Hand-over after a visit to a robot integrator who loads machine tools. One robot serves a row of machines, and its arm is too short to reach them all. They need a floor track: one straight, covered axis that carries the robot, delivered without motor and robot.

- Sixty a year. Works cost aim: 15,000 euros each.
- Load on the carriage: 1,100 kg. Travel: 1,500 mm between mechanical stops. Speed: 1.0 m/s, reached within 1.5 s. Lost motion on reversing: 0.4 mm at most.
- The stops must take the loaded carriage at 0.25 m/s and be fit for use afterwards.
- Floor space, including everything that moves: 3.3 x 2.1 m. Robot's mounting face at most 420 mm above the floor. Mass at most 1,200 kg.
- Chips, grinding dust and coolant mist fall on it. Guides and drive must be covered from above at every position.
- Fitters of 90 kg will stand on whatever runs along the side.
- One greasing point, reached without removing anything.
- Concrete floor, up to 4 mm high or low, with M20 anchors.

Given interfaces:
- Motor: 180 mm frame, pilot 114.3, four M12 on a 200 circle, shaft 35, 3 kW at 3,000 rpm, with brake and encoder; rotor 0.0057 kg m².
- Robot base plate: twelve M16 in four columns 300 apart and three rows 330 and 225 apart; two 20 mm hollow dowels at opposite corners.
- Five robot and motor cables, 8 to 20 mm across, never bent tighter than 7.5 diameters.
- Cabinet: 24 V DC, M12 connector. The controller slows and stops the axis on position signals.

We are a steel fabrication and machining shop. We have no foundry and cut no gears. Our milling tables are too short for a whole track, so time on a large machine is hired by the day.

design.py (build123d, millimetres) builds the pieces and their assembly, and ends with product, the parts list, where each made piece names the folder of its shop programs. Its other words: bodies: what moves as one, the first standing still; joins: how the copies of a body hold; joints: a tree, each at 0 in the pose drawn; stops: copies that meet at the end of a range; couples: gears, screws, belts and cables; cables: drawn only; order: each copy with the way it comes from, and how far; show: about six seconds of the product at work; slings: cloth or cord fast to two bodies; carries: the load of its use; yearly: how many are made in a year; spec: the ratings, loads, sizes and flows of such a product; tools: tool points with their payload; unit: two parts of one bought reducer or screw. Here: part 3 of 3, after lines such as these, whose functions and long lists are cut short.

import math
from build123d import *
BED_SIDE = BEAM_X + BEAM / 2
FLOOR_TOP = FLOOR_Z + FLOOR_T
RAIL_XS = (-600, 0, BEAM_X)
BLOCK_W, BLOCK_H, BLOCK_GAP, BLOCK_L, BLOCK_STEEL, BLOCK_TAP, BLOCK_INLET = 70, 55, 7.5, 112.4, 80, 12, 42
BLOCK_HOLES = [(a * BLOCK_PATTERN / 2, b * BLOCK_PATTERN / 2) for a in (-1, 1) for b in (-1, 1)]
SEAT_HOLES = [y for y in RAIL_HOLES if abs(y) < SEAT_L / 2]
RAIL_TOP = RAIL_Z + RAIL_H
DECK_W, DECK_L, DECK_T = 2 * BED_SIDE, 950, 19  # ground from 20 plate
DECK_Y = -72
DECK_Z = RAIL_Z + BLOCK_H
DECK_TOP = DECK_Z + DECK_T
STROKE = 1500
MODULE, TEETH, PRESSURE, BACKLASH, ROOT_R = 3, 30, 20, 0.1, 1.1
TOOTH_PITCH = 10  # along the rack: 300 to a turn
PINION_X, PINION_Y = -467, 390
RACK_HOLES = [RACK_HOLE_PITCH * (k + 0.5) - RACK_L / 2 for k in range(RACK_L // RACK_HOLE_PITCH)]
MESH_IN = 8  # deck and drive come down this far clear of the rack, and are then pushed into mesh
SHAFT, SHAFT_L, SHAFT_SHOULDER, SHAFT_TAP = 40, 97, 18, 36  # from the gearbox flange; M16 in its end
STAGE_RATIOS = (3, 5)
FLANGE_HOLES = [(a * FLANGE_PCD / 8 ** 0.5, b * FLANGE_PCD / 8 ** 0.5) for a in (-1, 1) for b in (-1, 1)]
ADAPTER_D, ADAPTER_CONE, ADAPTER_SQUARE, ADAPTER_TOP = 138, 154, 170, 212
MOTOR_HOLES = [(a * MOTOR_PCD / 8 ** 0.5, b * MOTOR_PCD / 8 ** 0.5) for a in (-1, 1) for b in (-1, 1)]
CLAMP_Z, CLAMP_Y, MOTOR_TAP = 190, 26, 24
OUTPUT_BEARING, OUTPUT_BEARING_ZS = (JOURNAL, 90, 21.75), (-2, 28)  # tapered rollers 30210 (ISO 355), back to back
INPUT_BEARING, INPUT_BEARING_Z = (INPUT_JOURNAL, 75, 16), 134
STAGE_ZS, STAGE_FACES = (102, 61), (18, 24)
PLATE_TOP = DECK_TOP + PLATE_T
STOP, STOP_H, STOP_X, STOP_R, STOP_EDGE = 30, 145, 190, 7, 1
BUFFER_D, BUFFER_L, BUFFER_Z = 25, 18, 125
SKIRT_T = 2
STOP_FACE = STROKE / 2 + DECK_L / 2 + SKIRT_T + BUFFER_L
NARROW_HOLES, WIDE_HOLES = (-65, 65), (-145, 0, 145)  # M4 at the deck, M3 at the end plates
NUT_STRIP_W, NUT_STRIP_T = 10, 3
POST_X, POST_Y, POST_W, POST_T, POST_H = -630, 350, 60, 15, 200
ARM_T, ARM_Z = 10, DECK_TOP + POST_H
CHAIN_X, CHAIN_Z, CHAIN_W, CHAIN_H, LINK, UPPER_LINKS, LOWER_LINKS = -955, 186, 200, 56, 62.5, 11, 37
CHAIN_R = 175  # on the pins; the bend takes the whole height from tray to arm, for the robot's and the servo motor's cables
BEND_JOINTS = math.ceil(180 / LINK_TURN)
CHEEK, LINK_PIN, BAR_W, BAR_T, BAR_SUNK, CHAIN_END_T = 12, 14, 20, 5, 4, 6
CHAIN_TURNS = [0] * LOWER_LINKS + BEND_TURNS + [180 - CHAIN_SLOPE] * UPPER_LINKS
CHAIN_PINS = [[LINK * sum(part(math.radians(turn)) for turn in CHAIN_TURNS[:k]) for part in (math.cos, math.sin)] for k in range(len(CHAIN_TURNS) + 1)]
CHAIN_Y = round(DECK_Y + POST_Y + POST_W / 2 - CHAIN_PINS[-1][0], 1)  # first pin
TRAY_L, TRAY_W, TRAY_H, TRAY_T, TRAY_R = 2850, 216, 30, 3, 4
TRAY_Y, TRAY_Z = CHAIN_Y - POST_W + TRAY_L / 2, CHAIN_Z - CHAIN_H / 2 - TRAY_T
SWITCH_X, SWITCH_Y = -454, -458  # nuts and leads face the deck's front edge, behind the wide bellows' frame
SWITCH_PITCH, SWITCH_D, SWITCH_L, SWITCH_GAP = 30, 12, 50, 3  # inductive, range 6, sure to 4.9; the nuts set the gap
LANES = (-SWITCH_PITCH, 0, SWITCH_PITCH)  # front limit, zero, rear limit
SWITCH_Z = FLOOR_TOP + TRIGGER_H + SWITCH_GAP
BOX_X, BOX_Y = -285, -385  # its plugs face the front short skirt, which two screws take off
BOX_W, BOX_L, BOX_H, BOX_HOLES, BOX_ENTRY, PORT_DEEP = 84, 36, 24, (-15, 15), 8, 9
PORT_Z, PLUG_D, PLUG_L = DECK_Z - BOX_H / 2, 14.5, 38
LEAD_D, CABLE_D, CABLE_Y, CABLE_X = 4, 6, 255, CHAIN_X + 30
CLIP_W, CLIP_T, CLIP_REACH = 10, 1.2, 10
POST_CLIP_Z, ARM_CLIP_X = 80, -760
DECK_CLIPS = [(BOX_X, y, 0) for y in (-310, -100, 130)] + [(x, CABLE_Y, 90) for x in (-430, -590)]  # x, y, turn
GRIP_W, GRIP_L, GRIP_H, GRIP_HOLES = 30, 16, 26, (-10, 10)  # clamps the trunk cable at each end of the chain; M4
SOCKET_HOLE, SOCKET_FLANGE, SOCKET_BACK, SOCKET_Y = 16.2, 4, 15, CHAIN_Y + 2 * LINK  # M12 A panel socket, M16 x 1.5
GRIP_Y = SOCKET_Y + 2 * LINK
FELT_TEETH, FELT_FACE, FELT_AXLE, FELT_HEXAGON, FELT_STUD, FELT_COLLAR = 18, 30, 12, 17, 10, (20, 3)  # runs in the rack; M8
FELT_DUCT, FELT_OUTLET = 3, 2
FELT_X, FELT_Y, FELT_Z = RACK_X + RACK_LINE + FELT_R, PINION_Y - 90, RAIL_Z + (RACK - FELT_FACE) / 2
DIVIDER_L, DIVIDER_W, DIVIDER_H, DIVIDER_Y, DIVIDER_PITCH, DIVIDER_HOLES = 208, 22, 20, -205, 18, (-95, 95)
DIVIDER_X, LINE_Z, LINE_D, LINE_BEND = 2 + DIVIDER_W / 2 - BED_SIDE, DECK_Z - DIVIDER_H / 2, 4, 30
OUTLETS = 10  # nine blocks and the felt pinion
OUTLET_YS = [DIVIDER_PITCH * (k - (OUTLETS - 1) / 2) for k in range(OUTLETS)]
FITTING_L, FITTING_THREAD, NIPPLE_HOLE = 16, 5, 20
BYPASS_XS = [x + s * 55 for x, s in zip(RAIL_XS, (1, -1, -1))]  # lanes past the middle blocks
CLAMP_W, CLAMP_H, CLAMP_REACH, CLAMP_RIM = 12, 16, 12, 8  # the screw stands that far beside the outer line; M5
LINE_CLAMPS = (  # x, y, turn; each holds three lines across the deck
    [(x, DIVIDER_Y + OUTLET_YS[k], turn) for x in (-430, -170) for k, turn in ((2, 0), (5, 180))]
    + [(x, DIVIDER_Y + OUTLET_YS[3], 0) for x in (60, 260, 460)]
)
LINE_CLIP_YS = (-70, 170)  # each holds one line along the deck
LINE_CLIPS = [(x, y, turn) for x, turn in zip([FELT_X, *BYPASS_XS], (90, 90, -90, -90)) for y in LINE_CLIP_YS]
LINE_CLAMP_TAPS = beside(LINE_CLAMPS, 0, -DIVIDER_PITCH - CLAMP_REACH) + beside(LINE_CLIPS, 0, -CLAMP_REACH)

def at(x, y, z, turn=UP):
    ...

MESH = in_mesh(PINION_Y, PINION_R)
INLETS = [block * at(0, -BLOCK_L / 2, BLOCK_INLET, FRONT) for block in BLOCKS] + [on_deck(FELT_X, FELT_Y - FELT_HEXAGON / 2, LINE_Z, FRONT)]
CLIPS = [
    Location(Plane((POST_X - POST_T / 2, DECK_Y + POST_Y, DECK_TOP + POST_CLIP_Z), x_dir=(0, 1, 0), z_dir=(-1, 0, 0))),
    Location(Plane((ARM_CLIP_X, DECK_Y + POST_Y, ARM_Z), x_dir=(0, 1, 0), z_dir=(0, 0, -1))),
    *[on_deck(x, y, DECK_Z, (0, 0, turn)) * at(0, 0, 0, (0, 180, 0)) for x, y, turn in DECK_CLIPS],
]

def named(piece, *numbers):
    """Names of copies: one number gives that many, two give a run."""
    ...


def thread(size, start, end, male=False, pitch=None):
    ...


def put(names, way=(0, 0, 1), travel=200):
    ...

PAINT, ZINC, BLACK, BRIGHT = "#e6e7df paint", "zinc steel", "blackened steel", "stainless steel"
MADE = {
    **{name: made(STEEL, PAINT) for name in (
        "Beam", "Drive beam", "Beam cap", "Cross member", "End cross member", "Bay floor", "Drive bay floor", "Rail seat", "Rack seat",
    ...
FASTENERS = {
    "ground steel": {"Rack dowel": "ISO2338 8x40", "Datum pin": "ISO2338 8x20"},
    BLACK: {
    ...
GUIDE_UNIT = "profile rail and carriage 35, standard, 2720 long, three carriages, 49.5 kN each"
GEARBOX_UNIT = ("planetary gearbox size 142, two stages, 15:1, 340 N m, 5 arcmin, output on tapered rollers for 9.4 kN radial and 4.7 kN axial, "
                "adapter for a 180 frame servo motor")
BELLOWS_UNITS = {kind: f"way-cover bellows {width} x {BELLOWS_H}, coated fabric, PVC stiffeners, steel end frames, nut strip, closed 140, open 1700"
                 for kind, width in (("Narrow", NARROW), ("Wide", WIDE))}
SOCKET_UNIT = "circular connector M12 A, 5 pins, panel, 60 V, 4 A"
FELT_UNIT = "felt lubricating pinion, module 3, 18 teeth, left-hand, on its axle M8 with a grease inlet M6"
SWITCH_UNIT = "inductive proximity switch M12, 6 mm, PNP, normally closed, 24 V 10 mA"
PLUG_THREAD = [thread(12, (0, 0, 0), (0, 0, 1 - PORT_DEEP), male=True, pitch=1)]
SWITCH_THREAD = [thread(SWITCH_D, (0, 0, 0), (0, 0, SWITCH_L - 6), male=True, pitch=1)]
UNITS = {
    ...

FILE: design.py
    "Guide block": {"bought": GUIDE_UNIT, "material": "bearing steel", "finish": "ground steel", "grams": 1450,
                    "threads": [thread(8, (x, y, BLOCK_H), (x, y, BLOCK_H - BLOCK_TAP)) for x, y in BLOCK_HOLES]
                    + [thread(6, (0, -BLOCK_L / 2, BLOCK_INLET), (0, FITTING_THREAD + 2 - BLOCK_L / 2, BLOCK_INLET))]},
    "Gearbox housing": {"bought": GEARBOX_UNIT, "material": "steel", "finish": "#d6c6b8 paint", "grams": 8200},
    "Gearbox adapter": {"bought": GEARBOX_UNIT, "material": "aluminium", "finish": "black paint", "grams": 3300,
                        "threads": [thread(12, (x, y, ADAPTER_TOP), (x, y, ADAPTER_TOP - MOTOR_TAP)) for x, y in MOTOR_HOLES]},
    "Gearbox output": {"bought": GEARBOX_UNIT, "material": "steel", "finish": "ground steel", "grams": 3000,
                       "threads": [thread(16, (0, 0, -SHAFT_L), (0, 0, SHAFT_TAP - SHAFT_L))]},
    "Gearbox carrier": {"bought": GEARBOX_UNIT, "material": "steel", "finish": "ground steel", "grams": 950},
    "Gearbox input": {"bought": GEARBOX_UNIT, "material": "steel", "finish": "ground steel", "grams": 1150},
    "Gearbox output bearing": {"bought": GEARBOX_UNIT, "material": "bearing steel", "finish": "ground steel", "grams": 540},
    "Gearbox input bearing": {"bought": GEARBOX_UNIT, "material": "bearing steel", "finish": "ground steel", "grams": 250},
    "Gearbox seal": {"bought": GEARBOX_UNIT, "material": "rubber NBR", "finish": "black rubber", "grams": 25},
    # Rack and pinion are a gear maker's catalogue parts, ground on the flanks after hardening: 0.036 of pitch error a metre
    "Rack": {"bought": "helical rack, module 3, 29 x 29, right-hand, teeth hardened 52 HRC and ground, quality 6, cut to 1750, dowel holes pre-drilled",
             "material": "hardened steel C45", "finish": BLACK, "grams": 10000},
    "Pinion": {"bought": "helical pinion, module 3, 30 teeth, left-hand, bore 40 H7 with keyway, case-hardened 60 HRC, teeth ground, quality 6",
               "material": "hardened steel 16MnCr5", "finish": "ground steel", "grams": 1830},
    "Felt pinion": {"bought": FELT_UNIT, "material": "felt", "finish": "#cfc6ae felt", "grams": 35},
    "Felt axle": {"bought": FELT_UNIT, "material": "steel", "finish": ZINC, "grams": 80,
                  "threads": [thread(8, (0, 0, 0), (0, 0, FELT_STUD), male=True), thread(6, (0, -FELT_HEXAGON / 2, LINE_Z - DECK_Z), (0, -1, LINE_Z - DECK_Z))]},
    "Jack spring washer": {"bought": "spring lock washer M20, DIN 127 B, 20.2 x 33.6 x 4", "material": "spring steel", "finish": BLACK, "grams": 15.6},
    **{name: {"bought": "spring lock washer M10, DIN 127 B, 10.2 x 18.1 x 2.2", "material": "spring steel", "finish": ZINC, "grams": 2.6}
       for name in ("Stop spring washer", "Plate spring washer")},
    "Key": {"bought": "parallel key DIN6885 A 12 x 8 x 50, steel C45", "material": "steel C45", "finish": "bright steel", "grams": 36},
    "Buffer": {"bought": "polyurethane buffer 25 x 18, hard grade, 32 J and 7.0 kN at half its length, for an M6 screw", "material": "TPU", "finish": "#d9c27a plastic", "grams": 9},
    **{f"{kind} {end} bellows": {"bought": BELLOWS_UNITS[kind], "material": "fabric", "finish": "#26262a fabric", "grams": grams}
       for kind, grams in (("Narrow", 900), ("Wide", 1500)) for end in ("front", "rear")},
    **{f"{kind} nut strip": {"bought": BELLOWS_UNITS[kind], "material": "steel", "finish": "black paint", "grams": grams,
                             "threads": [thread(3, (x, 0, NUT_STRIP_T), (x, 0, 0)) for x in holes]}
       for kind, holes, grams in (("Narrow", NARROW_HOLES, 32), ("Wide", WIDE_HOLES, 70))},
    "Cable chain": {"bought": f"cable chain 35 x 175, open type, pitch 62.5, R{CHAIN_R}, with end links and strain-relief combs",
                    "material": "PA6-GF30", "finish": "black plastic", "grams": 8650},
    **{name: {"bought": SWITCH_UNIT, "material": "brass", "finish": "nickel", "grams": 25, "threads": SWITCH_THREAD} for name in ("Limit switch", "Zero switch")},
    "Junction box": {"bought": "sensor junction box, three M12 A sockets, moulded cable, 30 V, 4 A, IP67", "material": "PBT", "finish": "dark grey plastic", "grams": 110,
                     "threads": [thread(12, (x, -BOX_L / 2, BOX_H / 2), (x, PORT_DEEP - BOX_L / 2, BOX_H / 2), pitch=1) for x in LANES]},
    "Switch plug": {"bought": "circular cable plug M12 A, 3 pins, moulded, 250 V, 4 A", "material": "PBT", "finish": "black plastic", "grams": 12, "threads": PLUG_THREAD},
    "Trunk plug": {"bought": "circular cable plug M12 A, 5 pins, moulded, 60 V, 4 A", "material": "PBT", "finish": "black plastic", "grams": 12, "threads": PLUG_THREAD},
    "Socket": {"bought": SOCKET_UNIT, "material": "brass", "finish": "nickel", "grams": 21,
               "threads": [thread(16, (0, 0, 0), (0, 0, -SOCKET_BACK), male=True, pitch=1.5), thread(12, (0, 0, SOCKET_FLANGE), (0, 0, SOCKET_FLANGE - PORT_DEEP), pitch=1)]},
    "Socket nut": {"bought": "panel nut M16 x 1.5, brass", "material": "brass", "finish": "nickel", "grams": 3, "threads": [thread(16, (0, 0, 0), (0, 0, 3), pitch=1.5)]},
    "Cable grip": {"bought": "strain-relief block for a 6 mm cable, two halves, M4", "material": "PA6", "finish": "black plastic", "grams": 12},
    "Cable clip": {"bought": "nylon P-clip 6 mm, 10 wide, M4, black", "material": "PA6", "finish": "black plastic", "grams": 0.7},
    "Grease divider": {"bought": "metering grease divider, ten outlets for 4 mm tube, with nipple", "material": "aluminium", "finish": "aluminium", "grams": 305},
    "Grease fitting": {"bought": "push-in fitting M6 for 4 mm grease tube", "material": "brass", "finish": "brass", "grams": 8,
                       "threads": [thread(6, (0, 0, 0), (0, 0, -FITTING_THREAD), male=True)]},
    "Line clamp": {"bought": "tube clamp for three 4 mm lines, M5", "material": "PA6", "finish": "black plastic", "grams": 12},
    "Line clip": {"bought": "tube clamp for one 4 mm line, M5", "material": "PA6", "finish": "black plastic", "grams": 5},
}

GEARBOX_FIXED = ["Gearbox housing-1", "Gearbox adapter-1", *named("Gearbox output bearing", 2), "Gearbox input bearing-1", "Gearbox seal-1"]
BELLOWS = [*named("Narrow front bellows", 2), *named("Narrow rear bellows", 2), "Wide front bellows-1", "Wide rear bellows-1"]
SKIRTS = named("Long skirt", 2) + named("Short skirt", 2)
LINE_HOLDERS = named("Line clamp", len(LINE_CLAMPS)) + named("Line clip", len(LINE_CLIPS))
LINE_SCREWS = named("Line clamp screw", len(LINE_CLAMP_TAPS))
CARRIAGE = [
    "Deck-1", *named("Datum pin", 6), *named("Guide block", 9), *named("Grease fitting", OUTLETS), *named("Block screw", 36),
    "Gearbox plate-1", *named("Plate washer", 4), *named("Plate spring washer", 4), *named("Plate screw", 4), *GEARBOX_FIXED, *named("Flange screw", 4),
    "Adjuster-1", *named("Adjuster screw", 2), *named("Push bolt", 2), *named("Push nut", 2), "Draw screw-1",
    *SKIRTS, *named("Skirt screw", 8), "Side skirt-1", "Service skirt-1", *named("Side skirt screw", 6), "Sensor flag-1", *named("Flag screw", 2),
    *BELLOWS, *named("Inner bellows screw", 14),
    "Chain post-1", *named("Post screw", 2), "Chain arm-1", *named("Arm screw", 2), "Cable chain-1", *named("Moving end screw", 2),
    "Switch holder-1", *named("Holder screw", 2), *named("Limit switch", 2), "Zero switch-1", *named("Switch nut", 6),
    "Junction box-1", *named("Box screw", 2), *named("Switch plug", 3), *named("Cable clip", len(CLIPS)), *named("Clip screw", len(CLIPS)),
    "Socket-2", "Socket nut-2", "Trunk plug-1", "Cable grip-2", *named("Arm grip screw", 2),
    "Grease divider-1", *named("Divider screw", 2), *LINE_HOLDERS, *LINE_SCREWS, "Felt axle-1",
]

# MIG fillet welds; those on the caps are ground flush, and those on the bay floors are stitched. The bed is stress-relieved before its seats are cut.
ROWS = ["Drive beam-1", "Beam-1", "Beam-2"]
BAY_FLOORS = ["Drive bay floor-1", "Bay floor-1"]
WELDS = (
    [(f"Beam cap-{k + 1}", ROWS[k % 3]) for k in range(6)]
    + [(f"Rail seat-{k + 1}", ROWS[k]) for k in range(3)] + [("Rack seat-1", ROWS[0])]
    + [(f"{member}-{k + 1}", other) for member in ("Cross member", "End cross member") for k in range(4) for other in (ROWS[k // 2], ROWS[k // 2 + 1])]
    + [(BAY_FLOORS[k], other) for k in (0, 1) for other in (ROWS[k], ROWS[k + 1], *named("Cross member", 2 * k + 1, 2 * k + 2))]
    + [(piece, other) for k in range(8) for piece in (f"Gusset-{2 * k + 1}", f"Gusset-{2 * k + 2}", f"Foot web-{k + 1}")
       for other in (f"Foot plate-{k + 1}", ROWS[2 if k < 4 else 0])]
)

X, Y, Z, MINUS_X, MINUS_Y, MINUS_Z = (1, 0, 0), (0, 1, 0), (0, 0, 1), (-1, 0, 0), (0, -1, 0), (0, 0, -1)
ORDER = [
    {"group": "bed", "steps": [
        put(ROWS), put(named("Beam cap", 3), MINUS_Y, 30), put(named("Beam cap", 4, 6), Y, 30),
        put(named("Cross member", 4) + named("End cross member", 4)), put(BAY_FLOORS),
        put(named("Rail seat", 3) + ["Rack seat-1"]),
        put(named("Foot web", 8), MINUS_Z), put(named("Gusset", 16), MINUS_Z), put(named("Foot plate", 8), MINUS_Z),
        put(named("Jack washer", 16)), put(named("Jack spring washer", 16)), put(named("Jack nut", 16)), put(named("Jack bolt", 16)),
    ]},
    put(named("Floor plate", 8)), put(["@bed"], travel=400), put(named("Centre washer", 8)), put(named("Centre washer", 9, 16)), put(named("Centre screw", 8)),
    put(named("Rail", 3)), put(named("Rail screw", 3 * len(SEAT_HOLES)), travel=60),
    put(["Rack-1"]), put(named("Rack screw", len(RACK_HOLES)), travel=60), put(named("Rack dowel", 2), travel=60),
    put(["Bellows guide-1", *named("Trigger", 2), *named("Slow cam", 2)]), put(named("Trigger washer", 8)), put(named("Guide screw", 5) + named("Trigger screw", 8)),
    # The blocks go on to the rails straight from their arbors, one after the other.
    *[put([f"Guide block-{k + row}" for k in (0, 3, 6)], MINUS_Y, 1900) for row in (3, 2, 1)],
    put([f"Grease fitting-{k}" for k in (1, 4, 7)], Y, 30), put([f"Grease fitting-{k}" for k in (2, 3, 5, 6, 8, 9)], MINUS_Y, 30),
    {"group": "switches", "steps": [
        put(["Switch holder-1"]), put(named("Switch nut", 3), travel=30),
        put([*named("Limit switch", 2), "Zero switch-1"], travel=80), put(named("Switch nut", 4, 6), MINUS_Z, 40),
    ]},
    {"group": "deck", "steps": [  # piped and wired on the bench
        put(["Deck-1"]), put(named("Datum pin", 6), MINUS_Z, 30), put(["Felt axle-1", "Felt pinion-1"], MINUS_Z, 30), put(["Grease fitting-10"], MINUS_Y, 30),
        put(["Junction box-1", "Grease divider-1", *LINE_HOLDERS, *named("Cable clip", 3, len(CLIPS))], MINUS_Z),
        put(named("Box screw", 2) + named("Divider screw", 2) + LINE_SCREWS + named("Clip screw", 3, len(CLIPS)), MINUS_Z),
        put(named("Switch plug", 3), MINUS_Y, 20), put(["@switches"], MINUS_Z), put(named("Holder screw", 2), MINUS_Z),
    ]},
    # The lines are pushed into the blocks' fittings while the deck hangs over them. It is set down and pushed across until its datum pins bear on
    # the drive row, whose screws are tightened first; the other rows find their places on their rails, the middle one last.
    {"put": ["@deck"], "path": [[MESH_IN, 0, 0], [0, 0, 200]]},
    *[put(named("Block screw", first, first + 11), travel=40) for first in (1, 25, 13)],
    {"group": "drive", "steps": [
        put([*GEARBOX_FIXED, "Gearbox input-1", "Gearbox carrier-1", "Gearbox output-1"]),
        put(["Gearbox plate-1"], MINUS_Z), put(["Spacer-1"], MINUS_Z),
        *[{"put": [f"Flange screw-{k + 1}"], "path": [[0, 0, 40], [2 * x, 2 * y, 0]]} for k, (x, y) in enumerate(FLANGE_HOLES)],
        put(["Key-1"], (math.cos(math.radians(MESH)), math.sin(math.radians(MESH)), 0), 30),
        put(["Pinion-1"], MINUS_Z), put(["End washer-1"], MINUS_Z), put(["Pinion screw-1"], MINUS_Z),
    ]},
    {"put": ["@drive"], "path": [[MESH_IN, 0, 0], [0, 0, 200]]},
    put(named("Plate washer", 4), travel=40), put(named("Plate spring washer", 4), travel=40), put(["Adjuster-1"]), put(named("Adjuster screw", 2)),
    put(named("Push nut", 2), X, 30), put(named("Push bolt", 2) + ["Draw screw-1"], X, 80), put(named("Plate screw", 4), travel=60),
    put(SKIRTS), put(["Sensor flag-1"], Y, 60), put(named("Skirt screw", 4), MINUS_Y, 30), put(named("Skirt screw", 5, 8) + named("Flag screw", 2), Y, 30),
    {"group": "service skirt", "steps": [put(["Service skirt-1"]), put(["Socket-2"], MINUS_X, 30), put(["Socket nut-2"], X, 30)]},
    put(["Side skirt-1"], X, 30), put(["@service skirt"], MINUS_X, 30),
    put(named("Side skirt screw", 3), MINUS_X, 30), put(named("Side skirt screw", 4, 6), X, 30),
    put(named("Stop post", 4)), put(named("Stop washer", 8)), put(named("Stop spring washer", 8)), put(named("Stop screw", 8)),
    put(named("Buffer", 2), Y, 30), put(named("Buffer", 3, 4), MINUS_Y, 30), put(named("Buffer screw", 2), Y, 40), put(named("Buffer screw", 3, 4), MINUS_Y, 40),
    put(BELLOWS + named("Narrow nut strip", 4) + named("Wide nut strip", 2)),
    put(named("Inner bellows screw", 7), MINUS_Y, 200), put(named("Inner bellows screw", 8, 14), Y, 200),
    put(named("Narrow end plate", 2) + ["Wide end plate-1"], MINUS_Y, 30), put(named("Narrow end plate", 3, 4) + ["Wide end plate-2"], Y, 30),
    put(named("End plate screw", 6), MINUS_Y, 30), put(named("End plate screw", 7, 12), Y, 30),
    put(named("Outer bellows screw", 7), MINUS_Y, 30), put(named("Outer bellows screw", 8, 14), Y, 30),
    put(["Earth washer-1"], MINUS_X, 30), put(["Earth screw-1"], MINUS_X, 30),
    put(named("Tray bracket", 4), MINUS_X), put(named("Bracket screw", 8), MINUS_X, 40), put(["Tray-1"]), put(named("Tray screw", 8)),
    put(["Socket-1"], MINUS_Z, 30), put(["Socket nut-1"], travel=30), put(["Cable grip-1"], travel=40), put(named("Tray grip screw", 2), travel=40),
    put(["Chain post-1"]), put(named("Post screw", 2)), put(["Cable chain-1"], travel=500),
    put(named("Fixed end screw", 2), travel=24), put(named("Fixed end nut", 2), MINUS_Z, 20),
    put(["Chain arm-1"]), put(named("Arm screw", 2)), put(named("Moving end screw", 2), MINUS_Z, 30),
    put(["Cable grip-2"], MINUS_Z, 40), put(named("Arm grip screw", 2), MINUS_Z, 50), put(["Trunk plug-1"], MINUS_X, 30),
    put(["Cable clip-1"], MINUS_X, 30), put(["Clip screw-1"], MINUS_X, 30), put(["Cable clip-2"], MINUS_Z, 30), put(["Clip screw-2"], MINUS_Z, 30),
]


def riding(x, y, z, way):
    return ["carriage", [x, DECK_Y + y, z], list(way)]


def grease_line(outlet, lane, inlet):
    """From an outlet of the divider across to its lane, then along the lane into the fitting at that inlet."""
    port_x, port_y = DIVIDER_X + (DIVIDER_W + FITTING_L) / 2, DIVIDER_Y + OUTLET_YS[outlet]
    x, y, z = (inlet * at(0, 0, FITTING_L)).position
    y -= DECK_Y
    way, bend = math.copysign(1, y - port_y), min(LINE_BEND, lane - port_x)
    points = [riding(port_x, port_y, LINE_Z, X)]
    if bend == LINE_BEND:
        points.append(riding(lane - bend, port_y, LINE_Z, X))
    points.append(riding(lane, port_y + way * bend, LINE_Z, (0, way, 0)))
    if y > LINE_CLIP_YS[-1]:
        points.append(riding(lane, LINE_CLIP_YS[-1] + CLAMP_W, LINE_Z, Y))
    return {"d": LINE_D, "finish": "white plastic", "through": points + [riding(x, y, z, (0, way, 0))]}


def switch_lead(k):
    """From a switch over the bellows guide to its plug; the three lie side by side behind the skirt."""
    x, plug_x, plug_y = SWITCH_X + LANES[k], BOX_X - LANES[k], BOX_Y - BOX_L / 2 - PLUG_L
    y, bend = plug_y - 14 - (LEAD_D + 1) * (2 - k), 14
    return {"d": LEAD_D, "finish": "black rubber", "through": [
        riding(x, SWITCH_Y, SWITCH_Z + SWITCH_L, Z), riding(x + 24, y, PORT_Z, X), riding(plug_x - bend, y, PORT_Z, X), riding(plug_x, plug_y, PORT_Z, Y)]}


def in_chain(link):
    """The cable's place in the middle of a link."""
    (y, z), turn = CHAIN_PINS[link], math.radians(CHAIN_TURNS[link])
    way = (0, math.cos(turn), math.sin(turn))
    return riding(CABLE_X, CHAIN_Y - DECK_Y + y + way[1] * LINK / 2, CHAIN_Z + z + way[2] * LINK / 2, way)


CLIP_AXIS = CABLE_D / 2 + CLIP_T
LOW_GRIP_Z, HIGH_GRIP_Z, UNDER_DECK = TRAY_Z + TRAY_T + GRIP_H / 2, ARM_Z - CHAIN_END_T - GRIP_H / 2, DECK_Z - CLIP_AXIS
SOCKET_X = -DECK_W / 2 - SKIRT_T
PLUG_END = SOCKET_X - SOCKET_FLANGE - PLUG_L
SWITCH_LEADS = [switch_lead(k) for k in range(len(LANES))]
BOX_CABLE = {"d": CABLE_D, "finish": "black rubber", "through": [  # flat against the deck, above the grease lines
    riding(BOX_X, BOX_Y + BOX_L / 2 + BOX_ENTRY, PORT_Z, Y),
    *[riding(x, y + side * CLIP_W, UNDER_DECK, Y) for x, y, turn in DECK_CLIPS if not turn for side in (-1, 1)],
    riding(BOX_X, CABLE_Y - 40, UNDER_DECK, Y), riding(BOX_X - 40, CABLE_Y, UNDER_DECK, MINUS_X),
    *[riding(x + side * CLIP_W, y, UNDER_DECK, MINUS_X) for x, y, turn in DECK_CLIPS if turn for side in (1, -1)],
    riding(SOCKET_X + SOCKET_BACK, CABLE_Y, PORT_Z, MINUS_X),
]}
TRUNK_CABLE = {"d": CABLE_D, "finish": "black rubber", "through": [
    ["bed", [CABLE_X, SOCKET_Y, TRAY_Z + SOCKET_BACK], list(Z)], ["bed", [CABLE_X, SOCKET_Y + 24, CHAIN_Z + 8], list(Y)],
    *[["bed", [CABLE_X, GRIP_Y + side * GRIP_L, LOW_GRIP_Z], list(Y)] for side in (-1, 1)],
    ["bed", [CABLE_X, GRIP_Y + 200, CHAIN_Z], list(Y)], ["bed", [CABLE_X, 0, CHAIN_Z], list(Y)],
    *[in_chain(LOWER_LINKS - 1 + k) for k in (*range(BEND_JOINTS + 1), BEND_JOINTS + UPPER_LINKS - 1)],
    *[riding(CABLE_X, POST_Y + side * GRIP_L, HIGH_GRIP_Z, MINUS_Y) for side in (1, -1)],
    riding(CABLE_X + 30, POST_Y - 50, HIGH_GRIP_Z, X), riding(CHAIN_X + CHAIN_W / 2, POST_Y - 50, HIGH_GRIP_Z, X),
    riding(ARM_CLIP_X - 10, POST_Y, ARM_Z - CLIP_AXIS, X), riding(POST_X - 45, POST_Y, ARM_Z - CLIP_AXIS, X),
    riding(POST_X - POST_T / 2 - CLIP_AXIS, POST_Y, ARM_Z - 38, MINUS_Z), riding(POST_X - POST_T / 2 - CLIP_AXIS, POST_Y, DECK_TOP + POST_CLIP_Z - 10, MINUS_Z),
    riding(-BED_SIDE - 25, POST_Y - 5, DECK_TOP, (-1, -1, -1)), riding(PLUG_END - 28, CABLE_Y + 28, PORT_Z, MINUS_Y), riding(PLUG_END, CABLE_Y, PORT_Z, X),
]}
GREASE_RUNS = [  # lane and inlet, outlet by outlet, so that no two lines cross
    (RAIL_XS[0], 0), (RAIL_XS[1], 3), (RAIL_XS[2], 6), (RAIL_XS[2], 7), (BYPASS_XS[2], 8),
    (RAIL_XS[1], 4), (BYPASS_XS[1], 5), (FELT_X, 9), (BYPASS_XS[0], 2), (RAIL_XS[0], 1),
]
GREASE_LINES = [grease_line(outlet, lane, INLETS[inlet]) for outlet, (lane, inlet) in enumerate(GREASE_RUNS)]

TRAVEL = [-STROKE / 2 - DECK_Y, STROKE / 2 - DECK_Y]
AXIS_AT = [PINION_X, DECK_Y + PINION_Y]

product = {
    "name": "Robot floor track, bellows-covered, 1500 stroke",
    "yearly": 60,
    "pieces": {
        **{name: {"folder": name.lower().replace(" ", "_"), **piece} for name, piece in MADE.items()},
        **{name: {"bought": size, "finish": finish} for finish, sizes in FASTENERS.items() for name, size in sizes.items()},
        **UNITS,
    },
    "bodies": {
        "bed": ROWS,
        "carriage": CARRIAGE,
        "pinion": ["Gearbox output-1", "Spacer-1", "Key-1", "Pinion-1", "End washer-1", "Pinion screw-1"],
        "first stage": ["Gearbox carrier-1"],
        "input hub": ["Gearbox input-1"],
        "felt pinion": ["Felt pinion-1"],
    },
    "joins": [[a, b, "weld"] for a, b in WELDS] + [[pin, "Rack seat-1", "press"] for pin in named("Rack dowel", 2)]
    + [[pin, "Deck-1", "press"] for pin in named("Datum pin", 6)],
    # A bare axis has no drives: the brake of the buyer's motor holds it. The range runs from buffer to buffer.
    "joints": [
        {"name": "travel", "type": "slide", "on": "bed", "moves": "carriage", "at": [0, DECK_Y, RAIL_TOP], "axis": list(Y), "range": TRAVEL},
        {"name": "pinion", "type": "hinge", "on": "carriage", "moves": "pinion", "at": [*AXIS_AT, PLATE_TOP + OUTPUT_BEARING_ZS[1]], "axis": list(Z)},
        {"name": "first stage", "type": "hinge", "on": "carriage", "moves": "first stage", "at": [*AXIS_AT, PLATE_TOP + STAGE_ZS[0]], "axis": list(Z)},
        {"name": "input", "type": "hinge", "on": "carriage", "moves": "input hub", "at": [*AXIS_AT, PLATE_TOP + INPUT_BEARING_Z], "axis": list(Z)},
        {"name": "felt", "type": "hinge", "on": "carriage", "moves": "felt pinion", "at": [FELT_X, DECK_Y + FELT_Y, FELT_Z + FELT_FACE / 2], "axis": list(Z)},
    ],
    "couples": [
        {"follows": "pinion", "drive": "travel", "ratio": 360 / (TEETH * TOOTH_PITCH), "between": ["Pinion-1", "Rack-1"]},
        {"follows": "felt", "drive": "travel", "ratio": 360 / (FELT_TEETH * TOOTH_PITCH), "between": ["Felt pinion-1", "Rack-1"]},
        {"follows": "first stage", "drive": "pinion", "ratio": STAGE_RATIOS[1], "between": ["Gearbox carrier-1", "Gearbox output-1"], "unit": True},
        {"follows": "input", "drive": "first stage", "ratio": STAGE_RATIOS[0], "between": ["Gearbox input-1", "Gearbox carrier-1"], "unit": True},
    ],
    "stops": [
        {"joint": "travel", "at": TRAVEL[0], "between": ["Long skirt-1", "Buffer-2"]},
        {"joint": "travel", "at": TRAVEL[1], "between": ["Long skirt-2", "Buffer-4"]},
    ],
    # Each is screwed to both bodies, though listed with the carriage
    "slings": [[cover, "bed", "carriage"] for cover in BELLOWS + ["Cable chain-1"]],
    # Supply: 24 V DC, 0.03 A, from the robot's cabinet and fused there, at the M12 socket under the tray (pin 1 +24 V, pin 3 0 V).
    # Front limit, zero and rear limit switch: each by its 3-core lead and plug to the junction box, by the box's cable to the socket in the service
    # skirt, then by the plugged 5-core trunk cable through the chain to pins 2, 4 and 5, and on to the controller's inputs.
    # All three are normally closed. The zero switch, open on a slow-down cam, makes the amplifier brake to 0.25 m/s; an open limit makes it brake to
    # rest, then cuts the drive and drops the motor's brake.
    # The buyer's robot and servo motor bring their own chain cables, each tied to a tooth of the chain's combs. From the outer cheek inward:
    # robot power 20 across, brake 8, servo power 16, encoder 10, robot signals 20. Stop button and amplifier are in the cabinet.
    # The bed is earthed at its earth screw, the carriage by the protective conductor of the motor's cable.
    # The grease lines are 4 mm nylon tubes, not cables
    "cables": SWITCH_LEADS + [BOX_CABLE, TRUNK_CABLE] + GREASE_LINES,
    "order": ORDER,
    "show": [{"move": {"travel": TRAVEL[1] - 120}, "seconds": 1.6}, {"move": {"travel": TRAVEL[0] + 60}, "seconds": 2.8}, {"move": {"travel": 0}, "seconds": 1.6}],
    "tools": [{"on": "Deck-1", "at": [0, DECK_Y, DECK_TOP], "payload_kg": 1100}],
    "carries": [{"on": ["Deck-1"], "newtons": 10800}],
    "spec": {
        "grams": 1050000,
        "volts": 24,
        "flows": [{"of": "grease", "bar": 2, "bore": FELT_OUTLET, "in": [FELT_X, DECK_Y + FELT_Y - FELT_HEXAGON, LINE_Z],
                   "out": [FELT_X, DECK_Y + FELT_Y + FELT_AXLE / 3, FELT_Z + FELT_FACE / 2]}],
        "loads": [
            {"joint": "pinion", "newton_metres": 86},
            *[{"on": post, "newtons": 7000, "way": list(Y), "at": [x, STOP_FACE, FLOOR_TOP + BUFFER_Z]} for post, x in zip(named("Stop post", 3, 4), (-STOP_X, STOP_X))],
        ],
    },
}
